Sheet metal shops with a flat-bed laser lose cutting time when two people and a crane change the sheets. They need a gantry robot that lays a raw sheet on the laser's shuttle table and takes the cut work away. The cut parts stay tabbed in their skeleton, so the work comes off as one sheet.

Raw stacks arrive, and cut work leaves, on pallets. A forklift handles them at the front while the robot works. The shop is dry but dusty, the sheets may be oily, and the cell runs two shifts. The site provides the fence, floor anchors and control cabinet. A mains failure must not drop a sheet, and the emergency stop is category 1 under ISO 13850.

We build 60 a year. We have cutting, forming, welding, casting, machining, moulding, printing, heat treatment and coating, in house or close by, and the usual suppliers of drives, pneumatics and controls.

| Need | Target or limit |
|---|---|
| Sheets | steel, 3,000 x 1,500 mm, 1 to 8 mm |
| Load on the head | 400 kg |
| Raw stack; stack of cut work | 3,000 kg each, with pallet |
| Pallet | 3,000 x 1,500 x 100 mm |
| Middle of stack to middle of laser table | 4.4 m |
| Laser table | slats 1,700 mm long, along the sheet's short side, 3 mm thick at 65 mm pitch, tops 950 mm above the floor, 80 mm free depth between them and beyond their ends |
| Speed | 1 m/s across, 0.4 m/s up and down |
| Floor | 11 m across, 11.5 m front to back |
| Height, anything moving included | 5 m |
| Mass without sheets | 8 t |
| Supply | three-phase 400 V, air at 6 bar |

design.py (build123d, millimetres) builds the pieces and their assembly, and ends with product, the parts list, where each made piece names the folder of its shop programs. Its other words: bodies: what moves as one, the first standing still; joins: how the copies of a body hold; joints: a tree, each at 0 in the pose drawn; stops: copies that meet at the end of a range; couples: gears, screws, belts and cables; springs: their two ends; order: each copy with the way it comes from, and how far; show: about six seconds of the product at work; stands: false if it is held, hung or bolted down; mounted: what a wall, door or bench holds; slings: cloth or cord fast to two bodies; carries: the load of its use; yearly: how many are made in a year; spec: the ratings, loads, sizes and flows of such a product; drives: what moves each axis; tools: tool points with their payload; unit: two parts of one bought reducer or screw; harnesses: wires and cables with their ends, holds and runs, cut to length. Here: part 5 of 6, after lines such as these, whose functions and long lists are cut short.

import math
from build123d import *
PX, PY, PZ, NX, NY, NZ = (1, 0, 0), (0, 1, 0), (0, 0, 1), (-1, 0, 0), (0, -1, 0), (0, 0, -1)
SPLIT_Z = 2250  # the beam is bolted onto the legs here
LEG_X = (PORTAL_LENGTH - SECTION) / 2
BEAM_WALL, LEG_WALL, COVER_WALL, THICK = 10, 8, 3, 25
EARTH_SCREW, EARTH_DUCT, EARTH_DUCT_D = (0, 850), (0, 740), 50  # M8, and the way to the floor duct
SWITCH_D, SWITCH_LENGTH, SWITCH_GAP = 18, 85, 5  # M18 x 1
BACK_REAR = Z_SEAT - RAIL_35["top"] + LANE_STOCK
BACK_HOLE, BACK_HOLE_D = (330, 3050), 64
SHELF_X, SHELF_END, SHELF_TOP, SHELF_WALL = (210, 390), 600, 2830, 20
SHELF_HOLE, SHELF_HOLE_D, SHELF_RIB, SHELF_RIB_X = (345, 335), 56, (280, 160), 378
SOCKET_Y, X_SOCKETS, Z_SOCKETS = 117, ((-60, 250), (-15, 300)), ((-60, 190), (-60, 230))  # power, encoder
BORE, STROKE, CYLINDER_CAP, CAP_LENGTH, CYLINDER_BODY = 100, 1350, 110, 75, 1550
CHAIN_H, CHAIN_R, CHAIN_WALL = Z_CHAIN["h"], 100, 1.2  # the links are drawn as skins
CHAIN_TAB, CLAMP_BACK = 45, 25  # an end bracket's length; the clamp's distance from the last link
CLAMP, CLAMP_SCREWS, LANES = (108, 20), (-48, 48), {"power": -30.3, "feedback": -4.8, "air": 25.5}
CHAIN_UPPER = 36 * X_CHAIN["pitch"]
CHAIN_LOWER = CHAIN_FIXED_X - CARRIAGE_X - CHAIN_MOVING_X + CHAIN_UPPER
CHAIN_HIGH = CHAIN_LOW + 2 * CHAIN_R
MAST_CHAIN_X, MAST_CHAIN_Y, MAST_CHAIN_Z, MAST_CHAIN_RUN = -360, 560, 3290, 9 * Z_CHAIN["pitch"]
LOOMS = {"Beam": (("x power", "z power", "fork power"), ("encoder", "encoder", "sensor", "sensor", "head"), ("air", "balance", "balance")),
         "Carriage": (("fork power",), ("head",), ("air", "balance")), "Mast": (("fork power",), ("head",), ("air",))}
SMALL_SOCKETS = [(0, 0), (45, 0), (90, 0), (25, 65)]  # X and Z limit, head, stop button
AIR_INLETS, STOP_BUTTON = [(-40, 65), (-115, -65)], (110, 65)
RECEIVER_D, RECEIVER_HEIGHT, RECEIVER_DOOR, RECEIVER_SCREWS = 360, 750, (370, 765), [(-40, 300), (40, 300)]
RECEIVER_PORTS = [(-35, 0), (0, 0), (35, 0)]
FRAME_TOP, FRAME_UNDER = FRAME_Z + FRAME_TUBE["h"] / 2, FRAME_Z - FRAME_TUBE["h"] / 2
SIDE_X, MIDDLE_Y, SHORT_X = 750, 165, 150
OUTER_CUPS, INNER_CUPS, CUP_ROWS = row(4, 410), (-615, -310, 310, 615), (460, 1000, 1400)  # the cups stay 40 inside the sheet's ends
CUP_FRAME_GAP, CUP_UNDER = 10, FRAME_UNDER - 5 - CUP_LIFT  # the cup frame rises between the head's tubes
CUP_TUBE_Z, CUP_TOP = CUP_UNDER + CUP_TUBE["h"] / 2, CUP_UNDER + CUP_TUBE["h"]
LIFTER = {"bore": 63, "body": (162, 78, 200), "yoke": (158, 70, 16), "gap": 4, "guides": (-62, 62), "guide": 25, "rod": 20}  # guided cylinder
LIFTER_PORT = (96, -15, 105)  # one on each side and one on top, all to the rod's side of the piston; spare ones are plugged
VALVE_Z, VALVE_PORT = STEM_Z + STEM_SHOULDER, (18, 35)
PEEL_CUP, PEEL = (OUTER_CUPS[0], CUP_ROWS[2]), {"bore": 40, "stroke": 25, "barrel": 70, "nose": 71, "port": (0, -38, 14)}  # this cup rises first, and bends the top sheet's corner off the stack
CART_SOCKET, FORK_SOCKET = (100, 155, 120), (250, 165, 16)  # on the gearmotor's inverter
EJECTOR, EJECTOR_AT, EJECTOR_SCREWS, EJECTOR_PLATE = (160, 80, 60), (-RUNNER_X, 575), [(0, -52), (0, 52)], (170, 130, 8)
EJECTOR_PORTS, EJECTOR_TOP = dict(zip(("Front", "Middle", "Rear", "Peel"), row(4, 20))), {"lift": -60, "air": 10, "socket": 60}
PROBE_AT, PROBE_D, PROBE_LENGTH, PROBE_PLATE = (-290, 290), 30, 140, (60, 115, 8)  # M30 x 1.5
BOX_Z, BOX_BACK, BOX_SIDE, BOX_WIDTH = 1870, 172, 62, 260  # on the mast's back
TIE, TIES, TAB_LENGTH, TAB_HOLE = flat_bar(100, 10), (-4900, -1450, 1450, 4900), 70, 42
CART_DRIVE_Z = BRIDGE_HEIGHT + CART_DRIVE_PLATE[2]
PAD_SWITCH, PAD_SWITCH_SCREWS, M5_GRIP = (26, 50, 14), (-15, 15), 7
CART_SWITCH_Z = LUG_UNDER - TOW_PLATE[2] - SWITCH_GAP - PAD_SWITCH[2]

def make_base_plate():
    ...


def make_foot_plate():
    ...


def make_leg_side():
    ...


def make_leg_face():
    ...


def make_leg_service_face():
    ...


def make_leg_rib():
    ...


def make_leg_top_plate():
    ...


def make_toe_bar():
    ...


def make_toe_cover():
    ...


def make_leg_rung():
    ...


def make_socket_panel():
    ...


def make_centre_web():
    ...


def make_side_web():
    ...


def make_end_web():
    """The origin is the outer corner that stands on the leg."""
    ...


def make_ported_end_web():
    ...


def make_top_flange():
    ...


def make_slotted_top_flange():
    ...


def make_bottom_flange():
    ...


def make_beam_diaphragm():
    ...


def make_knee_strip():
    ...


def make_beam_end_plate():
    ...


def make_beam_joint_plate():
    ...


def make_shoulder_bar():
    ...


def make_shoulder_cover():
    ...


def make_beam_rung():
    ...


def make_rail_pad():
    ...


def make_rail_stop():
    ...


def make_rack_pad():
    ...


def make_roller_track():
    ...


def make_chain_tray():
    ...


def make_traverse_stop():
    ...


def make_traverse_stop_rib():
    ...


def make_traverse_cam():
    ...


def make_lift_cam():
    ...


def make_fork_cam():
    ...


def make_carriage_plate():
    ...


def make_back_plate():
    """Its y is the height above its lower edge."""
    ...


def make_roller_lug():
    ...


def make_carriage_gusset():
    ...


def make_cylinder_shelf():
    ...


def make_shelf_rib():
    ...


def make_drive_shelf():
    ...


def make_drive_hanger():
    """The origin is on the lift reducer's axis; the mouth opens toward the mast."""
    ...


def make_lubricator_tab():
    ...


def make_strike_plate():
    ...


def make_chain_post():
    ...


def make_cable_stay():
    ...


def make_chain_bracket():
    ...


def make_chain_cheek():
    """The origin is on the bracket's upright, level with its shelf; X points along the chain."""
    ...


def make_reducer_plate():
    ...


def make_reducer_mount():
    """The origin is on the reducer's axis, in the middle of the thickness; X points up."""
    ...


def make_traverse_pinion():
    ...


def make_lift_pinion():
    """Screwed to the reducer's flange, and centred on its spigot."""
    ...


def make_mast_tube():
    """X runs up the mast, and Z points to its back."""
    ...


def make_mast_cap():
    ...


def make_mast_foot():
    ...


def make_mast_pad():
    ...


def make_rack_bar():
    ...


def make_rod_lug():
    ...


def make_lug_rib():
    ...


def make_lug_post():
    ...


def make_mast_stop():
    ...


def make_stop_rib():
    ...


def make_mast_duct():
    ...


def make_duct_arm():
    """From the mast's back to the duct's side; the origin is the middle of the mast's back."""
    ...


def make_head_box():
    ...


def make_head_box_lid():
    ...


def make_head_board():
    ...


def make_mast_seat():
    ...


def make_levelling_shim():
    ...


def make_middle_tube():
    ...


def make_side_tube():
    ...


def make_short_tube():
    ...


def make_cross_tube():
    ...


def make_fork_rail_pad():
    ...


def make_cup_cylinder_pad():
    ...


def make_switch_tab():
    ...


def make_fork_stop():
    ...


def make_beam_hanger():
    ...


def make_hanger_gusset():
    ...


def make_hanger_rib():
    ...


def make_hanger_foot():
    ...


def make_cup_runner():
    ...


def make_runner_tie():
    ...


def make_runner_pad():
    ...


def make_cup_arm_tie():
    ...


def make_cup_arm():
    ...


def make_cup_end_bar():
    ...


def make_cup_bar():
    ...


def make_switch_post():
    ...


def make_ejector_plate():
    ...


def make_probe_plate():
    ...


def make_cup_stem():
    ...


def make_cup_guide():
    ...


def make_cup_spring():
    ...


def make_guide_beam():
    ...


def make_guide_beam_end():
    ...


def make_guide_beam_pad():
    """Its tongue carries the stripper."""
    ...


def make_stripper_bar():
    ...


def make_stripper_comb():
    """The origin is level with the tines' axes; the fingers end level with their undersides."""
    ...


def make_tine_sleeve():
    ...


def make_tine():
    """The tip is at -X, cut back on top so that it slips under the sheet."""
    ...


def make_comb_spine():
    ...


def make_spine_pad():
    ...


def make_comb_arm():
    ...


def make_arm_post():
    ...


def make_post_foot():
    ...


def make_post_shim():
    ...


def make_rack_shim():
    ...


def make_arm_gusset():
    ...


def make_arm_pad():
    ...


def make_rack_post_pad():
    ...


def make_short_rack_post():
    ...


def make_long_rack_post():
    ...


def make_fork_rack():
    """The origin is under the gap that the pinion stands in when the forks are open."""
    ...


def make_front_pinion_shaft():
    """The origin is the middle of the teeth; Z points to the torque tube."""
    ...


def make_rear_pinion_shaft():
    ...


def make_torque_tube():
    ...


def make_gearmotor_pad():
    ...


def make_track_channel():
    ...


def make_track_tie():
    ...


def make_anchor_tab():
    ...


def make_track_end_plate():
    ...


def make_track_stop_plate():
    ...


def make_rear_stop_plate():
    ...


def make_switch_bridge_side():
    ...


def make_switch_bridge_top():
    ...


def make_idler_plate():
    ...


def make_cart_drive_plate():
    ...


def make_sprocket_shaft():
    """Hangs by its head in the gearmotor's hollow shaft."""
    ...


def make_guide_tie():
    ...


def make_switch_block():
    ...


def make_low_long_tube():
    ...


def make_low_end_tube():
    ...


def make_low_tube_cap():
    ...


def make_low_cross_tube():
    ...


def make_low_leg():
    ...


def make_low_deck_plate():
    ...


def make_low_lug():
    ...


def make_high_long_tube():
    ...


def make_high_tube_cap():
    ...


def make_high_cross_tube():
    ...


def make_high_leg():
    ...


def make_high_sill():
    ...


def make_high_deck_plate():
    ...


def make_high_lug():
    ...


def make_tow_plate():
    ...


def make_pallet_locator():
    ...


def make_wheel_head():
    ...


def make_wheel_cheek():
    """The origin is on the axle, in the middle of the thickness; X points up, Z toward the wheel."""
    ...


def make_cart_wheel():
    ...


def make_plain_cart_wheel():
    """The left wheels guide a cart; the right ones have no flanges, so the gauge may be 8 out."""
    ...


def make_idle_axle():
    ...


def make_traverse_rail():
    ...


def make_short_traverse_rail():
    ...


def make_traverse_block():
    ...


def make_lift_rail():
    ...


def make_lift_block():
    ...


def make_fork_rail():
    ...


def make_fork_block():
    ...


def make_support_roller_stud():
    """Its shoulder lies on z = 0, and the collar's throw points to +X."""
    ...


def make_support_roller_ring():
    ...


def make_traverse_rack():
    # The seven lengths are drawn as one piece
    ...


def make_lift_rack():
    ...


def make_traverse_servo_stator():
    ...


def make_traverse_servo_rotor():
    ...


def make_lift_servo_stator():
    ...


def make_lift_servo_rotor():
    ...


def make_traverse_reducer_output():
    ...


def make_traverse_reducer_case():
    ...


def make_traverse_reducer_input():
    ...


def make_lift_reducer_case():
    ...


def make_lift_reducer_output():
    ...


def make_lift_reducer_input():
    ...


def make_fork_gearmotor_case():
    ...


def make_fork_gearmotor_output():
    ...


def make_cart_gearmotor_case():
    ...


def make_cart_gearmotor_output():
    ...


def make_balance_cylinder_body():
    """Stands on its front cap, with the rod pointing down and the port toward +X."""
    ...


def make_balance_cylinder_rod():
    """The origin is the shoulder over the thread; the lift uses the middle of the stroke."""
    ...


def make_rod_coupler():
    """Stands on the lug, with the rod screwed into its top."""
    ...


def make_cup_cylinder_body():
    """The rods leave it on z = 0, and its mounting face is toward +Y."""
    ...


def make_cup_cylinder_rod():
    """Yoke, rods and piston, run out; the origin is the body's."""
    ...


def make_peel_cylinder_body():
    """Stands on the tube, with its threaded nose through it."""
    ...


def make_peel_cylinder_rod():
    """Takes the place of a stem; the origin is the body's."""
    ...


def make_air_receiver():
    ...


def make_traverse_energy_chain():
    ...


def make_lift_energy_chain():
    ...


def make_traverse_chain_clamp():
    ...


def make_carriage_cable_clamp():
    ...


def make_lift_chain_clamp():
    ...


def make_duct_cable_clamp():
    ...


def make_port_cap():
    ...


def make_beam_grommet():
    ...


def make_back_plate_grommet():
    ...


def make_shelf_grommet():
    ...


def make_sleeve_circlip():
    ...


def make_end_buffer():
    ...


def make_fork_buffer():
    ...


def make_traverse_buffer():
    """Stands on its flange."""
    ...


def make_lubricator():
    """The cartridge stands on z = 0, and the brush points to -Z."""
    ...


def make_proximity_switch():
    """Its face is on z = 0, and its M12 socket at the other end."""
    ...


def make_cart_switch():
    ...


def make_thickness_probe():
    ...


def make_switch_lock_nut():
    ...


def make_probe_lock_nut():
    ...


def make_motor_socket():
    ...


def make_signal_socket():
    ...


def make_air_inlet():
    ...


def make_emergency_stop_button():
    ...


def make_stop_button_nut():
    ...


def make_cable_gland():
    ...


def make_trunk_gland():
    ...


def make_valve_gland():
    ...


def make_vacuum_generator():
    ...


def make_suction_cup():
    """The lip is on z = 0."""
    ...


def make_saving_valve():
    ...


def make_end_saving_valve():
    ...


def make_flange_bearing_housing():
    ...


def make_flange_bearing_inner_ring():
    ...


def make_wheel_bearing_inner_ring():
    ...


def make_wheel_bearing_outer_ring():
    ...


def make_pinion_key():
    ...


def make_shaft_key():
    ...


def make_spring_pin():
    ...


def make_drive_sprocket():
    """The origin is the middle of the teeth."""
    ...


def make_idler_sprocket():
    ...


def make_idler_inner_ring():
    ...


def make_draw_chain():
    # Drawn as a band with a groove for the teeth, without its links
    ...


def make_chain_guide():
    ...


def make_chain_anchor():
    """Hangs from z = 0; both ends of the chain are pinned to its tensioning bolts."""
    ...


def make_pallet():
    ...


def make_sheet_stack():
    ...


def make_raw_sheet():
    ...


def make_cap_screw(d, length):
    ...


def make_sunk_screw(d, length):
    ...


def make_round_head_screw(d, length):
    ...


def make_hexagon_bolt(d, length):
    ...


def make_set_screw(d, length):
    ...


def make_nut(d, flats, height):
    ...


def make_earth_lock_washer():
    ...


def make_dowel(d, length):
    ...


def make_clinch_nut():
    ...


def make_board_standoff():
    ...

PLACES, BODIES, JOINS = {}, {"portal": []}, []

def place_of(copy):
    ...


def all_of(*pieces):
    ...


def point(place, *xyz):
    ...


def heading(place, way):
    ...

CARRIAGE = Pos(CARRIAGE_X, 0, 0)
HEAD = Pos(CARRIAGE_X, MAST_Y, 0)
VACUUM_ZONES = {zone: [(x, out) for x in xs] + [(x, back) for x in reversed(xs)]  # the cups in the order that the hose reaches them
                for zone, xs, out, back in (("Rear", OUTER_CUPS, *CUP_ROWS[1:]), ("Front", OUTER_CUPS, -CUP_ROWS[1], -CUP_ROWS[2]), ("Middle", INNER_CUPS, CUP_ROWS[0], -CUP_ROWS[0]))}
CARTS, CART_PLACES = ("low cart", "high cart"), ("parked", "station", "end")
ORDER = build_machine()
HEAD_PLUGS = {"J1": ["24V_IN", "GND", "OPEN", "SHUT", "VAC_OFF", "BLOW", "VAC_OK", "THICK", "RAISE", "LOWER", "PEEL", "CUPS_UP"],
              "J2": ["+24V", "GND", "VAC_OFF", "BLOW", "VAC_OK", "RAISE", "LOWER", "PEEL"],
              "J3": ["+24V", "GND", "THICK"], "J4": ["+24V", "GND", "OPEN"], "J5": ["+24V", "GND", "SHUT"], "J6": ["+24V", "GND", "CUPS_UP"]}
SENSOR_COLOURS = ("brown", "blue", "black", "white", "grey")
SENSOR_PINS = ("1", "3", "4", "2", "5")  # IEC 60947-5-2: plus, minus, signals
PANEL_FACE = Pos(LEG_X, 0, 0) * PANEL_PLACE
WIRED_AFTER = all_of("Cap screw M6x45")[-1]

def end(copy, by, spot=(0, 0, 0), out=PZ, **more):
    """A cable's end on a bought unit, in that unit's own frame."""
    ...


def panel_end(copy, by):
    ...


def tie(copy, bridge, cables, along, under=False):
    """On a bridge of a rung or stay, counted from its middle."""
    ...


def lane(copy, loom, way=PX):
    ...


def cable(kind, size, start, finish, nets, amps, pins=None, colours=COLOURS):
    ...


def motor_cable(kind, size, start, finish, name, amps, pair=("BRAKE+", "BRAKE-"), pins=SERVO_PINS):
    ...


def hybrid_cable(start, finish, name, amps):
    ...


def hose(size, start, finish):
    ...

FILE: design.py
def loom(name, starts, ends, holds, runs, cables):
    """From the socket panel up the right leg, along the beam, through both chains and down the mast; each loom keeps its own lane."""
    y, number = LANES[name], list(LANES).index(name)
    trunk = {"leg": tie("Leg rung-1", 2 * number - 2, LOOMS["Beam"][number], PZ), "beam": tie("Beam rung-1", number - 4, LOOMS["Beam"][number], NX)}
    trunk |= {"x fixed": lane("Traverse chain clamp-1", name, NX), "x moving": lane("Traverse chain clamp-2", name, NX), "back": lane("Carriage cable clamp-1", name),
              "z fixed": lane("Lift chain clamp-1", name, NX), "z moving": lane("Lift chain clamp-2", name)}
    trunk |= {f"duct{k}": lane(f"Duct cable clamp-{k}", name) for k in (1, 2, 3)}
    bend = math.pi * CHAIN_R + 2 * CLAMP_BACK
    return harness(name.capitalize() + " loom", starts | ends, trunk | holds, [
        *[[start, "leg"] for start in starts], {"via": ["leg", [LEG_X - 10, 2 * y - 30, SPLIT_Z], "beam", "x fixed"], "cover": "ties"},
        {"via": ["x fixed", round(CHAIN_LOWER + CHAIN_UPPER + bend), "x moving"], "chain": True, "in": "Traverse energy chain-1"},
        ["x moving", point(CARRIAGE, MAST_CHAIN_X - y, 90, CHAIN_HIGH + 45), "back", point(CARRIAGE, MAST_CHAIN_X - y, 480, CHAIN_HIGH + 15), "z fixed"],
        {"via": ["z fixed", round(2 * MAST_CHAIN_RUN + bend), "z moving"], "chain": True, "in": "Lift energy chain-1"},
        ["z moving", "duct1", "duct2", "duct3"], *runs], cables)


def harness(name, ends, holds, runs, cables):
    """Writes the cut lengths into the runs, in turn."""
    lengths = iter(CUT_LENGTHS.get(name, ()))

    def measured(run):
        if isinstance(run, dict):
            return run if run.get("chain") else {**run, "via": measured(run["via"])}
        return [item for stop in run[:-1] for item in ([stop, next(lengths, 0)] if isinstance(stop, str) else [stop])] + run[-1:]

    return {"name": name, "after": WIRED_AFTER, "ends": ends, "holds": holds, "runs": [measured(run) for run in runs], "cables": cables}


def stays(bridge, first, onward, rear=()):
    """Two in front of the back plate, and for some looms one behind it."""
    return {"stay1": tie("Cable stay-1", bridge, first, PX), "stay2": tie("Cable stay-2", bridge, onward, PX),
            **({"stay3": tie("Cable stay-3", 0, rear, NZ, under=bridge < 0)} if rear else {})}


def through_grommets(x):
    """Through the back plate, then down through the right shelf."""
    behind = [point(CARRIAGE, BACK_HOLE[0] + x, y, BACK_HOLE[1] + z) for y, z in ((BACK_REAR - 12, 0), (BACK_REAR + 65, -80))]
    return behind + [point(CARRIAGE, SHELF_HOLE[0] + x, SHELF_HOLE[1], SHELF_TOP - SHELF_WALL / 2)]


def power_loom():
    starts = {start: panel_end(f"Motor socket-{k + 1}", plug) for k, (start, plug) in enumerate((("x in", "M23 6"), ("z in", "M23 6"), ("fork in", "M23 8")))}
    ends = {"x servo": end("Traverse servo stator-1", "M23 6", (X_SOCKETS[0][0], SOCKET_Y, X_SOCKETS[0][1]), NZ),
            "z servo": end("Lift servo stator-1", "M23 6", (Z_SOCKETS[0][0], SOCKET_Y, Z_SOCKETS[0][1]), NX),
            "fork motor": end("Fork gearmotor case-1", "M23 8", FORK_SOCKET, NZ)}
    runs = [["x moving", "stay1", "x servo"], ["stay1", "stay2", *through_grommets(-8), "stay3", "z servo"],
            ["duct3", point(HEAD, SHORT_X - 60, 480, FRAME_TOP + 200), "post", "fork motor"]]
    holds = stays(-1, ("x power", "z power"), ("z power",), ("z power",)) | {"post": tie("Cable stay-4", 0, ("fork power",), PY)}
    return loom("power", starts, ends, holds, runs, [
        motor_cable("6x2.5 screened chain cable", "x power", "x in", "x servo", "X", 10),
        motor_cable("6x4 screened chain cable", "z power", "z in", "z servo", "Z", 13),
        hybrid_cable("fork in", "fork motor", "FORK", 4)])


def feedback_loom():
    starts = {"x in": panel_end("Motor socket-4", "M23 12"), "z in": panel_end("Motor socket-5", "M23 12"), "x limit in": panel_end("Signal socket-1", "M12 4"),
              "z limit in": panel_end("Signal socket-2", "M12 4"), "head in": panel_end("Signal socket-3", "M12 12")}
    ends = {"x encoder": end("Traverse servo stator-1", "M23 12", (X_SOCKETS[1][0], SOCKET_Y, X_SOCKETS[1][1]), NZ),
            "z encoder": end("Lift servo stator-1", "M23 12", (Z_SOCKETS[1][0], SOCKET_Y, Z_SOCKETS[1][1]), NX),
            "z limit": end("Proximity switch-1", "M12 4", (0, 0, SWITCH_LENGTH), after="Switch lock nut-1"),
            "x limit": end("Proximity switch-2", "M12 4", (0, 0, SWITCH_LENGTH), after="Switch lock nut-2"),
            "board": {"board": "Head board-1", "ref": "J1", "fitted_in_place": True}}
    holds = stays(0, ("encoder", "encoder", "sensor", "sensor"), ("encoder",), ("encoder",)) | {"gland": gland("Trunk gland-1")}
    runs = [{"via": ["x moving", "stay1"], "cover": "ties"}, ["stay1", "x encoder"], ["stay1", point(CARRIAGE, -110, 165, 3075), point(CARRIAGE, -60, 150, 3055), "z limit"],
            ["stay1", "stay2", *through_grommets(14), "stay3", "z encoder"], ["stay1", "x limit"],
            ["duct3", point(CARRIAGE, -215, 715, BOX_Z - 250), "gland", "board"]]
    encoder, switch = ["5V", "0V", "DATA+", "DATA-", "CLOCK+", "CLOCK-"], [(pin, pin) for pin in SENSOR_PINS]
    cables = [cable("6x0.5 screened chain cable, twisted pairs", "encoder", f"{axis} in", f"{axis} encoder", [f"{axis.upper()}_{net}" for net in encoder], 0.2) for axis in "xz"]
    cables += [cable("3x0.34 chain cable", "sensor", f"{axis} limit in", f"{axis} limit", ["+24V", "GND", axis.upper() + "_LIMIT"], 0.05, switch, SENSOR_COLOURS) for axis in "xz"]
    return loom("feedback", starts, ends, holds, runs, cables + [cable("12x0.34 screened chain cable", "head", "head in", "board", HEAD_PLUGS["J1"], [0.6] * 2 + [0.15] * 10)])


def receiver_port(k):
    return end("Air receiver-1", "fitting", (*RECEIVER_PORTS[k], RECEIVER_HEIGHT))


def terminal_top(name, by="fitting"):
    return end("Vacuum generator-1", by, (EJECTOR_TOP[name], 0, EJECTOR[2] + 15))


def terminal_port(name):
    return end("Vacuum generator-1", "fitting", (-EJECTOR[0] / 2 - 15, EJECTOR_PORTS[name], EJECTOR[2] / 2), NX)


def air_loom():
    starts = {"left in": receiver_port(0), "right in": receiver_port(1), "air in": end("Air inlet-1", "fitting", (0, 0, -25), NZ)}
    elbow = (CYLINDER_CAP / 2 + 18, 0, 55)
    ends = {"right": end("Balance cylinder body-1", "fitting", elbow), "left": end("Balance cylinder body-2", "fitting", elbow),
            "ejector": terminal_top("air")}
    holds = stays(1, ("balance",), ("balance",))
    runs = [["x moving", "stay1", "stay2", point(CARRIAGE, 300, 290, 3140), point(CARRIAGE, 350, 410, 3060), "right"], ["back", "left"], ["duct3", "ejector"]]
    return loom("air", starts, ends, holds, runs, [hose("air", "air in", "ejector"), hose("balance", "left in", "left"), hose("balance", "right in", "right")])


def gland(copy):
    return {"by": copy, "at": point(place_of(copy), 0, 0, 7), "along": heading(place_of(copy), PZ)}


def head_lead(name, k, unit, way):
    """From the head board's terminal k, through its gland, to a sensor or to the valves."""
    nets = HEAD_PLUGS[f"J{k}"]
    if len(nets) > len(SENSOR_PINS):
        outlet, line = "Valve gland-1", cable(f"{len(nets)}x0.25 chain cable", "valves", "board", "unit", nets, 0.45)
    else:
        pins = [(str(n + 1), pin) for n, pin in enumerate(SENSOR_PINS)]
        outlet, line = f"Cable gland-{k - 2}", cable(f"{len(nets)}x0.34 chain cable", "sensor", "board", "unit", nets, 0.2, pins, SENSOR_COLOURS)
    return harness(name, {"board": {"board": "Head board-1", "ref": f"J{k}", "keyed": "coding tabs", "fitted_in_place": True}, "unit": unit}, {"gland": gland(outlet)},
                   [["board", "gland", *[point(HEAD, *spot) for spot in way], "unit"]], [line])


def single(name, a, b, line, way=(), holds=None):
    return harness(name, {"a": a, "b": b}, holds or {}, [["a", *way, "b"]], [line])


def head_hose(name, a, b, *way, bridge=0, along=NY):
    """Its way is points on the head, and the numbers of the stays that it is tied to."""
    holds = {f"tie{stop}": tie(f"Cable stay-{stop}", bridge, ("vacuum",), along) for stop in way if isinstance(stop, int)}
    return single(name, a, b, hose("vacuum", "a", "b"), [f"tie{stop}" if isinstance(stop, int) else point(HEAD, *stop) for stop in way], holds)


def vacuum_hoses():
    """Three circuits, all on the cup frame; in each, short hoses lead from valve to valve."""
    valves, (reach, height), hoses = all_of("Saving valve", "End saving valve"), VALVE_PORT, []
    z, low, edge = VALVE_Z + height, CUP_UNDER - 25, OUTER_CUPS[3] + 75

    def port(cup, way):
        valve = min(valves, key=lambda copy: (place_of(copy).position - Vector(point(HEAD, *cup, VALVE_Z))).length)
        return end(valve, "fitting", (way * reach, 0, height), (way, 0, 0))

    def rising(side):
        return (-edge + 50, side * 890, low), (-edge - 15, side * 970, CUP_TUBE_Z)

    feeds = {"Rear": (PY, (-575, 690, CUP_UNDER), 7, *rising(1)), "Front": (NY, (-560, 505, CUP_UNDER - 10), 8, 9, 10, *rising(-1)), "Middle": (NY, (-edge, 520, z - 25))}
    for zone, cups in VACUUM_ZONES.items():
        along, *way = feeds[zone]
        hoses.append(head_hose(f"{zone} vacuum feed", terminal_port(zone), port(cups[0], -1), *way, bridge=-1, along=along))
        for n, (a, b) in enumerate(zip(cups, cups[1:])):
            ways = (1, 1) if a[0] == b[0] else (1, -1) if a[0] < b[0] else (-1, 1)
            turn = [(a[0] + 100, a[1] + f * (b[1] - a[1]), z + 15) for f in (0.25, 0.75)] if a[0] == b[0] else []
            if a[1] == -b[1]:
                turn = [(edge, 410, z - 30), (600, 300, low + 10), 11, 12, (600, -300, low + 10), (edge, -410, z - 30)]  # under the head's middle tubes
            elif a[1] == CUP_ROWS[1] and a[0] == -b[0]:
                turn = [(x, a[1] + 110, z - 15) for x in (-72, 102)]  # round the fork gearmotor
            elif b == PEEL_CUP:
                turn = [((a[0] + b[0]) / 2, a[1], z + 80)]
            name = f"{zone} vacuum link {n + 1}"
            CUT_LENGTHS.setdefault(name, () if turn else (round(abs(a[0] - b[0])) - 2 * reach + 2,))
            hoses.append(head_hose(name, port(a, ways[0]), port(b, ways[1]), *turn, bridge=1))
    return hoses


def cylinder_hoses():
    reach, y, z = LIFTER_PORT

    def port(k, side):
        return end(f"Cup cylinder body-{k}", "fitting", (side * reach, y, z), (side, 0, 0))

    over = (-SIDE_X, 620, FRAME_TOP + 25)
    return [head_hose("Peel hose", terminal_port("Peel"), end("Peel cylinder body-1", "fitting", PEEL["port"], NY), (-545, 690, CUP_UNDER), 7, (-520, 980, CUP_UNDER - 25), 13, along=PY),
            head_hose("Cup lift feed", terminal_top("lift"), end("Cup cylinder body-1", "fitting", (0, 0, LIFTER["body"][2] + 15)), (-450, 630, 1690)),
            head_hose("Rear cup lift link", port(1, 1), port(2, -1)), head_hose("Front cup lift link", port(4, -1), port(3, 1)),
            head_hose("Side cup lift link", port(1, -1), port(4, 1), over, 5, 6, (over[0], -over[1], over[2]), bridge=1)]


def cart_leads(k, name):
    """Each goes on into the floor duct."""
    motor, after = f"Cart gearmotor case-{k + 1}", {"after": "@right track"}
    floor = {"by": "open", "at": point(place_of(motor), -80, CART_SOCKET[1], 5 - CART_DRIVE_Z), "out": list(PZ)}
    leads = [single(f"{name} cart supply", floor, end(motor, "M23 8", CART_SOCKET, NX), hybrid_cable("a", "b", name.upper() + "_CART", 2)) | after]
    for switch, place in zip(all_of("Cart switch")[3 * k:], CART_PLACES):
        floor = {"by": "open", "at": point(place_of(switch), 0, 65, -CART_SWITCH_Z), "out": list(PZ)}
        leads.append(single(f"{name} cart {place} lead", end(switch, "lead", (0, PAD_SWITCH[1] / 2, PAD_SWITCH[2] / 2), PY), floor,
                            cable("3x0.34 sensor cable", "sensor", "a", "b", ["+24V", "GND", f"{name}_{place}".upper()], 0.05, colours=SENSOR_COLOURS)) | after)
    return leads


def earth_lead(name, k, way, floor):
    screw = f"Earth screw M8x10-{k}"
    ends = {"a": end(screw, "ring M8", out=way, row=list(PZ)), "b": {"by": "open", "at": point(place_of(f"Earth lock washer-{k}"), *floor), "out": list(PZ)}}
    return harness(name + " earth lead", ends, {}, [["a", "b"]], []) | {"after": screw, "wires": [["PE", "a.1", "b.1", "10 mm2 green-yellow"]]}


CUT_LENGTHS = {
    "Power loom": (520, 510, 515, 1515, 1005, 490, 380, 467, 472, 472, 390, 365, 455, 715, 270, 840, 195),
    "Feedback loom": (440, 420, 435, 437, 440, 1520, 1000, 450, 380, 467, 472, 472, 395, 445, 285, 455, 715, 270, 160, 555, 75),
    "Air loom": (650, 650, 355, 1525, 1005, 405, 380, 467, 472, 472, 395, 455, 500, 325, 710), "Receiver hose": (390,), "Stop button lead": (170,),
    "Vacuum generator lead": (77, 840), "Thickness probe lead": (77, 795), "Forks open lead": (77, 610), "Forks shut lead": (77, 585),
    "Cups up lead": (77, 445), "Rear vacuum feed": (270, 390), "Rear vacuum link 2": (510,), "Rear vacuum link 4": (500,), "Rear vacuum link 7": (415,),
    "Front vacuum feed": (435, 375, 640, 390), "Front vacuum link 4": (500,), "Middle vacuum feed": (315,), "Middle vacuum link 4": (415, 375, 415),
    "Peel hose": (240, 355, 260), "Cup lift feed": (620,), "Rear cup lift link": (650,), "Front cup lift link": (650,), "Side cup lift link": (600, 680, 600),
    "Low cart supply": (265,), "High cart supply": (265,), "Portal earth lead": (120,), "Left track earth lead": (115,), "Right track earth lead": (115,),
    **{f"{cart.capitalize()} {place} lead": (85,) for cart in CARTS for place in CART_PLACES},
}
HARNESSES = [
    power_loom(), feedback_loom(), air_loom(),
    single("Receiver hose", end("Air inlet-2", "fitting", (0, 0, -25), NZ), receiver_port(2), hose("air", "a", "b")) | {"after": "Air receiver-1"},
    single("Stop button lead", panel_end("Signal socket-4", "M12 4"), end("Emergency stop button-1", "M12 4", (0, 0, -45), NZ),
           cable("4x0.34 sensor cable", "sensor", "a", "b", ["STOP_11", "STOP_12", "STOP_21", "STOP_22"], 0.1, colours=SENSOR_COLOURS),
           [point(PANEL_FACE, (STOP_BUTTON[0] + SMALL_SOCKETS[3][0]) / 2, STOP_BUTTON[1], -130)]),
    head_lead("Vacuum generator lead", 2, terminal_top("socket", "M12 8"), [(-170, 380, 1600), (-320, 540, 1560)]),
    head_lead("Thickness probe lead", 3, end("Thickness probe-1", "M12 4", (0, 0, PROBE_LENGTH), after="Probe lock nut-1"), [(-70, 330, 1590), (-250, 380, 1560)]),
    head_lead("Forks open lead", 4, end("Proximity switch-3", "M12 4", (0, 0, SWITCH_LENGTH), keyed="label", after="Switch lock nut-3"), []),
    head_lead("Forks shut lead", 5, end("Proximity switch-4", "M12 4", (0, 0, SWITCH_LENGTH), keyed="label"), []),
    head_lead("Cups up lead", 6, end("Proximity switch-5", "M12 4", (0, 0, SWITCH_LENGTH), keyed="label"), []),
    *vacuum_hoses(), *cylinder_hoses(), *cart_leads(0, "Low"), *cart_leads(1, "High"),
    earth_lead("Portal", 1, NY, (0, EARTH_DUCT[1] - EARTH_SCREW[1], 5 - THICK)),
    earth_lead("Left track", 2, PY, (0, 110, -TIE["h"])), earth_lead("Right track", 3, PY, (0, 110, -TIE["h"])),
]


if __name__ == "__main__":
    base_plate = make_base_plate()
    leg_face = make_leg_face()
    leg_rib = make_leg_rib()
    leg_top_plate = make_leg_top_plate()
    foot_plate = make_foot_plate()
    leg_side = make_leg_side()
    toe_bar = make_toe_bar()
    dowel_pin_16x40 = make_dowel(16, 40)
    hexagon_bolt_m20x50 = make_hexagon_bolt(20, 50)
    toe_cover = make_toe_cover()
    button_screw_m6x12 = make_round_head_screw(6, 12)
    leg_rung = make_leg_rung()
    leg_service_face = make_leg_service_face()
    air_receiver = make_air_receiver()
    cap_screw_m10x25 = make_cap_screw(10, 25)
    earth_lock_washer = make_earth_lock_washer()
    earth_screw_m8x10 = make_hexagon_bolt(8, 10)
    bottom_flange = make_bottom_flange()
    beam_diaphragm = make_beam_diaphragm()
    knee_strip = make_knee_strip()
    beam_joint_plate = make_beam_joint_plate()
    beam_end_plate = make_beam_end_plate()
    centre_web = make_centre_web()
    side_web = make_side_web()
    ported_end_web = make_ported_end_web()
    end_web = make_end_web()
    beam_rung = make_beam_rung()
    shoulder_bar = make_shoulder_bar()
    top_flange = make_top_flange()
    slotted_top_flange = make_slotted_top_flange()
    rack_pad = make_rack_pad()
    rail_pad = make_rail_pad()
    roller_track = make_roller_track()
    traverse_cam = make_traverse_cam()
    chain_tray = make_chain_tray()
    traverse_stop = make_traverse_stop()
    traverse_stop_rib = make_traverse_stop_rib()
    traverse_buffer = make_traverse_buffer()
    cap_screw_m10x35 = make_cap_screw(10, 35)
    traverse_rail = make_traverse_rail()
    cap_screw_m12x35 = make_cap_screw(12, 35)
    short_traverse_rail = make_short_traverse_rail()
    traverse_rack = make_traverse_rack()
    cap_screw_m8x35 = make_cap_screw(8, 35)
    port_cap = make_port_cap()
    beam_grommet = make_beam_grommet()
    traverse_block = make_traverse_block()
    rail_stop = make_rail_stop()
    back_plate = make_back_plate()
    carriage_plate = make_carriage_plate()
    carriage_gusset = make_carriage_gusset()
    cylinder_shelf = make_cylinder_shelf()
    shelf_rib = make_shelf_rib()
    strike_plate = make_strike_plate()
    drive_shelf = make_drive_shelf()
    drive_hanger = make_drive_hanger()
    lubricator_tab = make_lubricator_tab()
    roller_lug = make_roller_lug()
    support_roller_stud = make_support_roller_stud()
    support_roller_ring = make_support_roller_ring()
    chain_post = make_chain_post()
    cable_stay = make_cable_stay()
    back_plate_grommet = make_back_plate_grommet()
    shelf_grommet = make_shelf_grommet()
    end_buffer = make_end_buffer()
    lift_reducer_case = make_lift_reducer_case()
    lift_reducer_output = make_lift_reducer_output()
    lift_reducer_input = make_lift_reducer_input()
    reducer_mount = make_reducer_mount()
    cap_screw_m12x55 = make_cap_screw(12, 55)
    lift_pinion = make_lift_pinion()
    cap_screw_m16x60 = make_cap_screw(16, 60)
    lubricator = make_lubricator()
    lift_servo_stator = make_lift_servo_stator()
    lift_servo_rotor = make_lift_servo_rotor()
    mast_tube = make_mast_tube()
    mast_foot = make_mast_foot()
    mast_cap = make_mast_cap()
    mast_pad = make_mast_pad()
    lift_cam = make_lift_cam()
    rack_bar = make_rack_bar()
    rod_lug = make_rod_lug()
    lug_rib = make_lug_rib()
    lug_post = make_lug_post()
    mast_stop = make_mast_stop()
    stop_rib = make_stop_rib()
    duct_arm = make_duct_arm()
    mast_duct = make_mast_duct()
    lift_rail = make_lift_rail()
    cap_screw_m8x30 = make_cap_screw(8, 30)
    lift_rack = make_lift_rack()
    dowel_pin_12x40 = make_dowel(12, 40)
    lift_block = make_lift_block()
    sunk_screw_m10x40 = make_sunk_screw(10, 40)
    balance_cylinder_body = make_balance_cylinder_body()
    balance_cylinder_rod = make_balance_cylinder_rod()
    thin_nut_m20x1_5 = make_nut(20, 30, 10)
    rod_coupler = make_rod_coupler()
    nut_m20x1_5 = make_nut(20, 30, 18)
    proximity_switch = make_proximity_switch()
    switch_lock_nut = make_switch_lock_nut()
    head_box = make_head_box()
    board_standoff = make_board_standoff()
    clinch_nut = make_clinch_nut()
    trunk_gland = make_trunk_gland()
    valve_gland = make_valve_gland()
    cable_gland = make_cable_gland()
    thin_nut_m16x1_5 = make_nut(16, 24, 8)
    head_board = make_head_board()
    pan_screw_m3x6 = make_round_head_screw(3, 6)
    sunk_screw_m12x45 = make_sunk_screw(12, 45)
    traverse_reducer_case = make_traverse_reducer_case()
    traverse_reducer_output = make_traverse_reducer_output()
    traverse_reducer_input = make_traverse_reducer_input()
    reducer_plate = make_reducer_plate()
    cap_screw_m12x30 = make_cap_screw(12, 30)
    pinion_key = make_pinion_key()
    traverse_pinion = make_traverse_pinion()
    set_screw_m8x8 = make_set_screw(8, 8)
    traverse_servo_stator = make_traverse_servo_stator()
    traverse_servo_rotor = make_traverse_servo_rotor()
    mast_seat = make_mast_seat()
    middle_tube = make_middle_tube()
    side_tube = make_side_tube()
    short_tube = make_short_tube()
    cross_tube = make_cross_tube()
    fork_stop = make_fork_stop()
    beam_hanger = make_beam_hanger()
    hanger_rib = make_hanger_rib()
    hanger_foot = make_hanger_foot()
    hanger_gusset = make_hanger_gusset()
    fork_rail_pad = make_fork_rail_pad()
    cup_cylinder_pad = make_cup_cylinder_pad()
    gearmotor_pad = make_gearmotor_pad()
    switch_post = make_switch_post()
    switch_tab = make_switch_tab()
    fork_buffer = make_fork_buffer()
    torque_tube = make_torque_tube()
    flange_bearing_housing = make_flange_bearing_housing()
    flange_bearing_inner_ring = make_flange_bearing_inner_ring()
    hexagon_bolt_m10x50 = make_hexagon_bolt(10, 50)
    front_pinion_shaft = make_front_pinion_shaft()
    set_screw_m6x6 = make_set_screw(6, 6)
    spring_pin = make_spring_pin()
    rear_pinion_shaft = make_rear_pinion_shaft()
    shaft_key = make_shaft_key()
    fork_gearmotor_case = make_fork_gearmotor_case()
    fork_gearmotor_output = make_fork_gearmotor_output()
    cap_screw_m8x150 = make_cap_screw(8, 150)
    cup_cylinder_body = make_cup_cylinder_body()
    cup_cylinder_rod = make_cup_cylinder_rod()
    cap_screw_m8x90 = make_cap_screw(8, 90)
    fork_rail = make_fork_rail()
    cap_screw_m6x25 = make_cap_screw(6, 25)
    fork_rack = make_fork_rack()
    rack_shim = make_rack_shim()
    fork_block = make_fork_block()
    comb_arm = make_comb_arm()
    arm_post = make_arm_post()
    post_foot = make_post_foot()
    arm_gusset = make_arm_gusset()
    arm_pad = make_arm_pad()
    rack_post_pad = make_rack_post_pad()
    short_rack_post = make_short_rack_post()
    cap_screw_m8x20 = make_cap_screw(8, 20)
    fork_cam = make_fork_cam()
    cap_screw_m8x45 = make_cap_screw(8, 45)
    guide_beam = make_guide_beam()
    guide_beam_end = make_guide_beam_end()
    guide_beam_pad = make_guide_beam_pad()
    stripper_bar = make_stripper_bar()
    stripper_comb = make_stripper_comb()
    tine_sleeve = make_tine_sleeve()
    sleeve_circlip = make_sleeve_circlip()
    post_shim = make_post_shim()
    comb_spine = make_comb_spine()
    spine_pad = make_spine_pad()
    tine = make_tine()
    set_screw_m6x20 = make_set_screw(6, 20)
    long_rack_post = make_long_rack_post()
    sunk_screw_m8x45 = make_sunk_screw(8, 45)
    cup_runner = make_cup_runner()
    runner_tie = make_runner_tie()
    cup_arm_tie = make_cup_arm_tie()
    cup_arm = make_cup_arm()
    cup_end_bar = make_cup_end_bar()
    cup_bar = make_cup_bar()
    runner_pad = make_runner_pad()
    ejector_plate = make_ejector_plate()
    probe_plate = make_probe_plate()
    cup_guide = make_cup_guide()
    cup_spring = make_cup_spring()
    cup_stem = make_cup_stem()
    set_screw_m3x8 = make_set_screw(3, 8)
    peel_cylinder_body = make_peel_cylinder_body()
    peel_cylinder_rod = make_peel_cylinder_rod()
    saving_valve = make_saving_valve()
    end_saving_valve = make_end_saving_valve()
    suction_cup = make_suction_cup()
    vacuum_generator = make_vacuum_generator()
    thickness_probe = make_thickness_probe()
    probe_lock_nut = make_probe_lock_nut()
    levelling_shim = make_levelling_shim()
    cap_screw_m16x45 = make_cap_screw(16, 45)
    chain_bracket = make_chain_bracket()
    chain_cheek = make_chain_cheek()
    thread_lock_screw_m8x20 = make_cap_screw(8, 20)
    traverse_energy_chain = make_traverse_energy_chain()
    traverse_chain_clamp = make_traverse_chain_clamp()
    cap_screw_m6x70 = make_cap_screw(6, 70)
    carriage_cable_clamp = make_carriage_cable_clamp()
    cap_screw_m6x45 = make_cap_screw(6, 45)
    lift_energy_chain = make_lift_energy_chain()
    lift_chain_clamp = make_lift_chain_clamp()
    duct_cable_clamp = make_duct_cable_clamp()
    socket_panel = make_socket_panel()
    motor_socket = make_motor_socket()
    signal_socket = make_signal_socket()
    air_inlet = make_air_inlet()
    emergency_stop_button = make_emergency_stop_button()
    stop_button_nut = make_stop_button_nut()
    head_box_lid = make_head_box_lid()
    button_screw_m4x8 = make_round_head_screw(4, 8)
    shoulder_cover = make_shoulder_cover()
    track_channel = make_track_channel()
    track_tie = make_track_tie()
    track_end_plate = make_track_end_plate()
    anchor_tab = make_anchor_tab()
    switch_bridge_side = make_switch_bridge_side()
    idler_plate = make_idler_plate()
    guide_tie = make_guide_tie()
    switch_block = make_switch_block()
    track_stop_plate = make_track_stop_plate()
    rear_stop_plate = make_rear_stop_plate()
    chain_guide = make_chain_guide()
    cart_switch = make_cart_switch()
    cap_screw_m5x12 = make_cap_screw(5, 12)
    idler_inner_ring = make_idler_inner_ring()
    idler_sprocket = make_idler_sprocket()
    cart_drive_plate = make_cart_drive_plate()
    cart_gearmotor_case = make_cart_gearmotor_case()
    cart_gearmotor_output = make_cart_gearmotor_output()
    sprocket_shaft = make_sprocket_shaft()
    drive_sprocket = make_drive_sprocket()
    draw_chain = make_draw_chain()
    switch_bridge_top = make_switch_bridge_top()

    low_cross_tube = make_low_cross_tube()
    low_long_tube = make_low_long_tube()
    low_end_tube = make_low_end_tube()
    low_tube_cap = make_low_tube_cap()
    low_leg = make_low_leg()
    wheel_head = make_wheel_head()
    low_lug = make_low_lug()
    low_deck_plate = make_low_deck_plate()
    pallet_locator = make_pallet_locator()
    tow_plate = make_tow_plate()
    chain_anchor = make_chain_anchor()
    idle_axle = make_idle_axle()
    cart_wheel = make_cart_wheel()
    wheel_bearing_inner_ring = make_wheel_bearing_inner_ring()
    wheel_bearing_outer_ring = make_wheel_bearing_outer_ring()
    wheel_cheek = make_wheel_cheek()
    plain_cart_wheel = make_plain_cart_wheel()
    high_cross_tube = make_high_cross_tube()
    high_long_tube = make_high_long_tube()
    high_tube_cap = make_high_tube_cap()
    high_leg = make_high_leg()
    high_sill = make_high_sill()
    high_lug = make_high_lug()
    high_deck_plate = make_high_deck_plate()
    pallet = make_pallet()
    sheet_stack = make_sheet_stack()
    raw_sheet = make_raw_sheet()
    assembly = Compound(children=[
        *[place * base_plate for place in PLACES["Base plate"]],  # Base plate
        *[place * leg_face for place in PLACES["Leg face"]],  # Leg face
        *[place * leg_rib for place in PLACES["Leg rib"]],  # Leg rib
        *[place * leg_top_plate for place in PLACES["Leg top plate"]],  # Leg top plate
        *[place * foot_plate for place in PLACES["Foot plate"]],  # Foot plate
        *[place * leg_side for place in PLACES["Leg side"]],  # Leg side
        *[place * toe_bar for place in PLACES["Toe bar"]],  # Toe bar
        *[place * dowel_pin_16x40 for place in PLACES["Dowel pin 16x40"]],  # Dowel pin 16x40
        *[place * hexagon_bolt_m20x50 for place in PLACES["Hexagon bolt M20x50"]],  # Hexagon bolt M20x50
        *[place * toe_cover for place in PLACES["Toe cover"]],  # Toe cover
        *[place * button_screw_m6x12 for place in PLACES["Button screw M6x12"]],  # Button screw M6x12
        *[place * leg_rung for place in PLACES["Leg rung"]],  # Leg rung
        *[place * leg_service_face for place in PLACES["Leg service face"]],  # Leg service face
        *[place * air_receiver for place in PLACES["Air receiver"]],  # Air receiver
        *[place * cap_screw_m10x25 for place in PLACES["Cap screw M10x25"]],  # Cap screw M10x25
        *[place * earth_lock_washer for place in PLACES["Earth lock washer"]],  # Earth lock washer
        *[place * earth_screw_m8x10 for place in PLACES["Earth screw M8x10"]],  # Earth screw M8x10
        *[place * bottom_flange for place in PLACES["Bottom flange"]],  # Bottom flange
        *[place * beam_diaphragm for place in PLACES["Beam diaphragm"]],  # Beam diaphragm
        *[place * knee_strip for place in PLACES["Knee strip"]],  # Knee strip
        *[place * beam_joint_plate for place in PLACES["Beam joint plate"]],  # Beam joint plate
        *[place * beam_end_plate for place in PLACES["Beam end plate"]],  # Beam end plate
        *[place * centre_web for place in PLACES["Centre web"]],  # Centre web
        *[place * side_web for place in PLACES["Side web"]],  # Side web
        *[place * ported_end_web for place in PLACES["Ported end web"]],  # Ported end web
        *[place * end_web for place in PLACES["End web"]],  # End web
        *[place * beam_rung for place in PLACES["Beam rung"]],  # Beam rung
        *[place * shoulder_bar for place in PLACES["Shoulder bar"]],  # Shoulder bar
        *[place * top_flange for place in PLACES["Top flange"]],  # Top flange
        *[place * slotted_top_flange for place in PLACES["Slotted top flange"]],  # Slotted top flange
        *[place * rack_pad for place in PLACES["Rack pad"]],  # Rack pad
        *[place * rail_pad for place in PLACES["Rail pad"]],  # Rail pad
        *[place * roller_track for place in PLACES["Roller track"]],  # Roller track
        *[place * traverse_cam for place in PLACES["Traverse cam"]],  # Traverse cam
        *[place * chain_tray for place in PLACES["Chain tray"]],  # Chain tray
        *[place * traverse_stop for place in PLACES["Traverse stop"]],  # Traverse stop
        *[place * traverse_stop_rib for place in PLACES["Traverse stop rib"]],  # Traverse stop rib
        *[place * traverse_buffer for place in PLACES["Traverse buffer"]],  # Traverse buffer
        *[place * cap_screw_m10x35 for place in PLACES["Cap screw M10x35"]],  # Cap screw M10x35
        *[place * traverse_rail for place in PLACES["Traverse rail"]],  # Traverse rail
        *[place * cap_screw_m12x35 for place in PLACES["Cap screw M12x35"]],  # Cap screw M12x35
        *[place * short_traverse_rail for place in PLACES["Short traverse rail"]],  # Short traverse rail
        *[place * traverse_rack for place in PLACES["Traverse rack"]],  # Traverse rack
        *[place * cap_screw_m8x35 for place in PLACES["Cap screw M8x35"]],  # Cap screw M8x35
        *[place * port_cap for place in PLACES["Port cap"]],  # Port cap
        *[place * beam_grommet for place in PLACES["Beam grommet"]],  # Beam grommet
        *[place * traverse_block for place in PLACES["Traverse block"]],  # Traverse block
        *[place * rail_stop for place in PLACES["Rail stop"]],  # Rail stop
        *[place * back_plate for place in PLACES["Back plate"]],  # Back plate
        *[place * carriage_plate for place in PLACES["Carriage plate"]],  # Carriage plate
        *[place * carriage_gusset for place in PLACES["Carriage gusset"]],  # Carriage gusset
        *[place * cylinder_shelf for place in PLACES["Cylinder shelf"]],  # Cylinder shelf
        *[place * shelf_rib for place in PLACES["Shelf rib"]],  # Shelf rib
        *[place * strike_plate for place in PLACES["Strike plate"]],  # Strike plate
        *[place * drive_shelf for place in PLACES["Drive shelf"]],  # Drive shelf
        *[place * drive_hanger for place in PLACES["Drive hanger"]],  # Drive hanger
        *[place * lubricator_tab for place in PLACES["Lubricator tab"]],  # Lubricator tab
        *[place * roller_lug for place in PLACES["Roller lug"]],  # Roller lug
        *[place * support_roller_stud for place in PLACES["Support roller stud"]],  # Support roller stud
        *[place * support_roller_ring for place in PLACES["Support roller ring"]],  # Support roller ring
        *[place * chain_post for place in PLACES["Chain post"]],  # Chain post
        *[place * cable_stay for place in PLACES["Cable stay"]],  # Cable stay
        *[place * back_plate_grommet for place in PLACES["Back plate grommet"]],  # Back plate grommet
        *[place * shelf_grommet for place in PLACES["Shelf grommet"]],  # Shelf grommet
        *[place * end_buffer for place in PLACES["End buffer"]],  # End buffer
        *[place * lift_reducer_case for place in PLACES["Lift reducer case"]],  # Lift reducer case
        *[place * lift_reducer_output for place in PLACES["Lift reducer output"]],  # Lift reducer output
        *[place * lift_reducer_input for place in PLACES["Lift reducer input"]],  # Lift reducer input
        *[place * reducer_mount for place in PLACES["Reducer mount"]],  # Reducer mount
        *[place * cap_screw_m12x55 for place in PLACES["Cap screw M12x55"]],  # Cap screw M12x55
        *[place * lift_pinion for place in PLACES["Lift pinion"]],  # Lift pinion
        *[place * cap_screw_m16x60 for place in PLACES["Cap screw M16x60"]],  # Cap screw M16x60
        *[place * lubricator for place in PLACES["Lubricator"]],  # Lubricator
        *[place * lift_servo_stator for place in PLACES["Lift servo stator"]],  # Lift servo stator
        *[place * lift_servo_rotor for place in PLACES["Lift servo rotor"]],  # Lift servo rotor
        *[place * mast_tube for place in PLACES["Mast tube"]],  # Mast tube
        *[place * mast_foot for place in PLACES["Mast foot"]],  # Mast foot
        *[place * mast_cap for place in PLACES["Mast cap"]],  # Mast cap
        *[place * mast_pad for place in PLACES["Mast pad"]],  # Mast pad
        *[place * lift_cam for place in PLACES["Lift cam"]],  # Lift cam
        *[place * rack_bar for place in PLACES["Rack bar"]],  # Rack bar
        *[place * rod_lug for place in PLACES["Rod lug"]],  # Rod lug
        *[place * lug_rib for place in PLACES["Lug rib"]],  # Lug rib
        *[place * lug_post for place in PLACES["Lug post"]],  # Lug post
        *[place * mast_stop for place in PLACES["Mast stop"]],  # Mast stop
        *[place * stop_rib for place in PLACES["Stop rib"]],  # Stop rib
        *[place * duct_arm for place in PLACES["Duct arm"]],  # Duct arm
        *[place * mast_duct for place in PLACES["Mast duct"]],  # Mast duct
        *[place * lift_rail for place in PLACES["Lift rail"]],  # Lift rail
        *[place * cap_screw_m8x30 for place in PLACES["Cap screw M8x30"]],  # Cap screw M8x30
        *[place * lift_rack for place in PLACES["Lift rack"]],  # Lift rack
        *[place * dowel_pin_12x40 for place in PLACES["Dowel pin 12x40"]],  # Dowel pin 12x40
        *[place * lift_block for place in PLACES["Lift block"]],  # Lift block
        *[place * sunk_screw_m10x40 for place in PLACES["Sunk screw M10x40"]],  # Sunk screw M10x40
        *[place * balance_cylinder_body for place in PLACES["Balance cylinder body"]],  # Balance cylinder body
        *[place * balance_cylinder_rod for place in PLACES["Balance cylinder rod"]],  # Balance cylinder rod
        *[place * thin_nut_m20x1_5 for place in PLACES["Thin nut M20x1.5"]],  # Thin nut M20x1.5
        *[place * rod_coupler for place in PLACES["Rod coupler"]],  # Rod coupler
        *[place * nut_m20x1_5 for place in PLACES["Nut M20x1.5"]],  # Nut M20x1.5
        *[place * proximity_switch for place in PLACES["Proximity switch"]],  # Proximity switch
        *[place * switch_lock_nut for place in PLACES["Switch lock nut"]],  # Switch lock nut
        *[place * head_box for place in PLACES["Head box"]],  # Head box
        *[place * board_standoff for place in PLACES["Board standoff"]],  # Board standoff
        *[place * clinch_nut for place in PLACES["Clinch nut"]],  # Clinch nut
        *[place * trunk_gland for place in PLACES["Trunk gland"]],  # Trunk gland
        *[place * valve_gland for place in PLACES["Valve gland"]],  # Valve gland
        *[place * cable_gland for place in PLACES["Cable gland"]],  # Cable gland
        *[place * thin_nut_m16x1_5 for place in PLACES["Thin nut M16x1.5"]],  # Thin nut M16x1.5
        *[place * head_board for place in PLACES["Head board"]],  # Head board
        *[place * pan_screw_m3x6 for place in PLACES["Pan screw M3x6"]],  # Pan screw M3x6
        *[place * sunk_screw_m12x45 for place in PLACES["Sunk screw M12x45"]],  # Sunk screw M12x45
        *[place * traverse_reducer_case for place in PLACES["Traverse reducer case"]],  # Traverse reducer case
        *[place * traverse_reducer_output for place in PLACES["Traverse reducer output"]],  # Traverse reducer output
        *[place * traverse_reducer_input for place in PLACES["Traverse reducer input"]],  # Traverse reducer input
        *[place * reducer_plate for place in PLACES["Reducer plate"]],  # Reducer plate
        *[place * cap_screw_m12x30 for place in PLACES["Cap screw M12x30"]],  # Cap screw M12x30
        *[place * pinion_key for place in PLACES["Pinion key"]],  # Pinion key
        *[place * traverse_pinion for place in PLACES["Traverse pinion"]],  # Traverse pinion
        *[place * set_screw_m8x8 for place in PLACES["Set screw M8x8"]],  # Set screw M8x8
        *[place * traverse_servo_stator for place in PLACES["Traverse servo stator"]],  # Traverse servo stator
        *[place * traverse_servo_rotor for place in PLACES["Traverse servo rotor"]],  # Traverse servo rotor
        *[place * mast_seat for place in PLACES["Mast seat"]],  # Mast seat
        *[place * middle_tube for place in PLACES["Middle tube"]],  # Middle tube
        *[place * side_tube for place in PLACES["Side tube"]],  # Side tube
        *[place * short_tube for place in PLACES["Short tube"]],  # Short tube
        *[place * cross_tube for place in PLACES["Cross tube"]],  # Cross tube
        *[place * fork_stop for place in PLACES["Fork stop"]],  # Fork stop
        *[place * beam_hanger for place in PLACES["Beam hanger"]],  # Beam hanger
        *[place * hanger_rib for place in PLACES["Hanger rib"]],  # Hanger rib
        *[place * hanger_foot for place in PLACES["Hanger foot"]],  # Hanger foot
        *[place * hanger_gusset for place in PLACES["Hanger gusset"]],  # Hanger gusset
        *[place * fork_rail_pad for place in PLACES["Fork rail pad"]],  # Fork rail pad
        *[place * cup_cylinder_pad for place in PLACES["Cup cylinder pad"]],  # Cup cylinder pad
        *[place * gearmotor_pad for place in PLACES["Gearmotor pad"]],  # Gearmotor pad
        *[place * switch_post for place in PLACES["Switch post"]],  # Switch post
        *[place * switch_tab for place in PLACES["Switch tab"]],  # Switch tab
        *[place * fork_buffer for place in PLACES["Fork buffer"]],  # Fork buffer
        *[place * torque_tube for place in PLACES["Torque tube"]],  # Torque tube
        *[place * flange_bearing_housing for place in PLACES["Flange bearing housing"]],  # Flange bearing housing
        *[place * flange_bearing_inner_ring for place in PLACES["Flange bearing inner ring"]],  # Flange bearing inner ring
        *[place * hexagon_bolt_m10x50 for place in PLACES["Hexagon bolt M10x50"]],  # Hexagon bolt M10x50
        *[place * front_pinion_shaft for place in PLACES["Front pinion shaft"]],  # Front pinion shaft
        *[place * set_screw_m6x6 for place in PLACES["Set screw M6x6"]],  # Set screw M6x6
        *[place * spring_pin for place in PLACES["Spring pin"]],  # Spring pin
        *[place * rear_pinion_shaft for place in PLACES["Rear pinion shaft"]],  # Rear pinion shaft
        *[place * shaft_key for place in PLACES["Shaft key"]],  # Shaft key
        *[place * fork_gearmotor_case for place in PLACES["Fork gearmotor case"]],  # Fork gearmotor case
        *[place * fork_gearmotor_output for place in PLACES["Fork gearmotor output"]],  # Fork gearmotor output
        *[place * cap_screw_m8x150 for place in PLACES["Cap screw M8x150"]],  # Cap screw M8x150
        *[place * cup_cylinder_body for place in PLACES["Cup cylinder body"]],  # Cup cylinder body
        *[place * cup_cylinder_rod for place in PLACES["Cup cylinder rod"]],  # Cup cylinder rod
        *[place * cap_screw_m8x90 for place in PLACES["Cap screw M8x90"]],  # Cap screw M8x90
        *[place * fork_rail for place in PLACES["Fork rail"]],  # Fork rail
        *[place * cap_screw_m6x25 for place in PLACES["Cap screw M6x25"]],  # Cap screw M6x25
        *[place * fork_rack for place in PLACES["Fork rack"]],  # Fork rack
        *[place * rack_shim for place in PLACES["Rack shim"]],  # Rack shim
        *[place * fork_block for place in PLACES["Fork block"]],  # Fork block
        *[place * comb_arm for place in PLACES["Comb arm"]],  # Comb arm
        *[place * arm_post for place in PLACES["Arm post"]],  # Arm post
        *[place * post_foot for place in PLACES["Post foot"]],  # Post foot
        *[place * arm_gusset for place in PLACES["Arm gusset"]],  # Arm gusset
        *[place * arm_pad for place in PLACES["Arm pad"]],  # Arm pad
        *[place * rack_post_pad for place in PLACES["Rack post pad"]],  # Rack post pad
        *[place * short_rack_post for place in PLACES["Short rack post"]],  # Short rack post
        *[place * cap_screw_m8x20 for place in PLACES["Cap screw M8x20"]],  # Cap screw M8x20
        *[place * fork_cam for place in PLACES["Fork cam"]],  # Fork cam
        *[place * cap_screw_m8x45 for place in PLACES["Cap screw M8x45"]],  # Cap screw M8x45
        *[place * guide_beam for place in PLACES["Guide beam"]],  # Guide beam
        *[place * guide_beam_end for place in PLACES["Guide beam end"]],  # Guide beam end
        *[place * guide_beam_pad for place in PLACES["Guide beam pad"]],  # Guide beam pad
        *[place * stripper_bar for place in PLACES["Stripper bar"]],  # Stripper bar
        *[place * stripper_comb for place in PLACES["Stripper comb"]],  # Stripper comb
        *[place * tine_sleeve for place in PLACES["Tine sleeve"]],  # Tine sleeve
        *[place * sleeve_circlip for place in PLACES["Sleeve circlip"]],  # Sleeve circlip
        *[place * post_shim for place in PLACES["Post shim"]],  # Post shim
        *[place * comb_spine for place in PLACES["Comb spine"]],  # Comb spine
        *[place * spine_pad for place in PLACES["Spine pad"]],  # Spine pad
        *[place * tine for place in PLACES["Tine"]],  # Tine
        *[place * set_screw_m6x20 for place in PLACES["Set screw M6x20"]],  # Set screw M6x20
        *[place * long_rack_post for place in PLACES["Long rack post"]],  # Long rack post
        *[place * sunk_screw_m8x45 for place in PLACES["Sunk screw M8x45"]],  # Sunk screw M8x45
        *[place * cup_runner for place in PLACES["Cup runner"]],  # Cup runner
        *[place * runner_tie for place in PLACES["Runner tie"]],  # Runner tie
        *[place * cup_arm_tie for place in PLACES["Cup arm tie"]],  # Cup arm tie
        *[place * cup_arm for place in PLACES["Cup arm"]],  # Cup arm
        *[place * cup_end_bar for place in PLACES["Cup end bar"]],  # Cup end bar
        *[place * cup_bar for place in PLACES["Cup bar"]],  # Cup bar
        *[place * runner_pad for place in PLACES["Runner pad"]],  # Runner pad
        *[place * ejector_plate for place in PLACES["Ejector plate"]],  # Ejector plate
        *[place * probe_plate for place in PLACES["Probe plate"]],  # Probe plate
        *[place * cup_guide for place in PLACES["Cup guide"]],  # Cup guide
        *[place * cup_spring for place in PLACES["Cup spring"]],  # Cup spring
        *[place * cup_stem for place in PLACES["Cup stem"]],  # Cup stem
        *[place * set_screw_m3x8 for place in PLACES["Set screw M3x8"]],  # Set screw M3x8
        *[place * peel_cylinder_body for place in PLACES["Peel cylinder body"]],  # Peel cylinder body
        *[place * peel_cylinder_rod for place in PLACES["Peel cylinder rod"]],  # Peel cylinder rod
        *[place * saving_valve for place in PLACES["Saving valve"]],  # Saving valve
        *[place * end_saving_valve for place in PLACES["End saving valve"]],  # End saving valve
        *[place * suction_cup for place in PLACES["Suction cup"]],  # Suction cup
        *[place * vacuum_generator for place in PLACES["Vacuum generator"]],  # Vacuum generator
        *[place * thickness_probe for place in PLACES["Thickness probe"]],  # Thickness probe
        *[place * probe_lock_nut for place in PLACES["Probe lock nut"]],  # Probe lock nut
        *[place * levelling_shim for place in PLACES["Levelling shim"]],  # Levelling shim
        *[place * cap_screw_m16x45 for place in PLACES["Cap screw M16x45"]],  # Cap screw M16x45
        *[place * chain_bracket for place in PLACES["Chain bracket"]],  # Chain bracket
        *[place * chain_cheek for place in PLACES["Chain cheek"]],  # Chain cheek
        *[place * thread_lock_screw_m8x20 for place in PLACES["Thread lock screw M8x20"]],  # Thread lock screw M8x20
        *[place * traverse_energy_chain for place in PLACES["Traverse energy chain"]],  # Traverse energy chain
        *[place * traverse_chain_clamp for place in PLACES["Traverse chain clamp"]],  # Traverse chain clamp
        *[place * cap_screw_m6x70 for place in PLACES["Cap screw M6x70"]],  # Cap screw M6x70
        *[place * carriage_cable_clamp for place in PLACES["Carriage cable clamp"]],  # Carriage cable clamp
        *[place * cap_screw_m6x45 for place in PLACES["Cap screw M6x45"]],  # Cap screw M6x45
        *[place * lift_energy_chain for place in PLACES["Lift energy chain"]],  # Lift energy chain
        *[place * lift_chain_clamp for place in PLACES["Lift chain clamp"]],  # Lift chain clamp
        *[place * duct_cable_clamp for place in PLACES["Duct cable clamp"]],  # Duct cable clamp
        *[place * socket_panel for place in PLACES["Socket panel"]],  # Socket panel
        *[place * motor_socket for place in PLACES["Motor socket"]],  # Motor socket
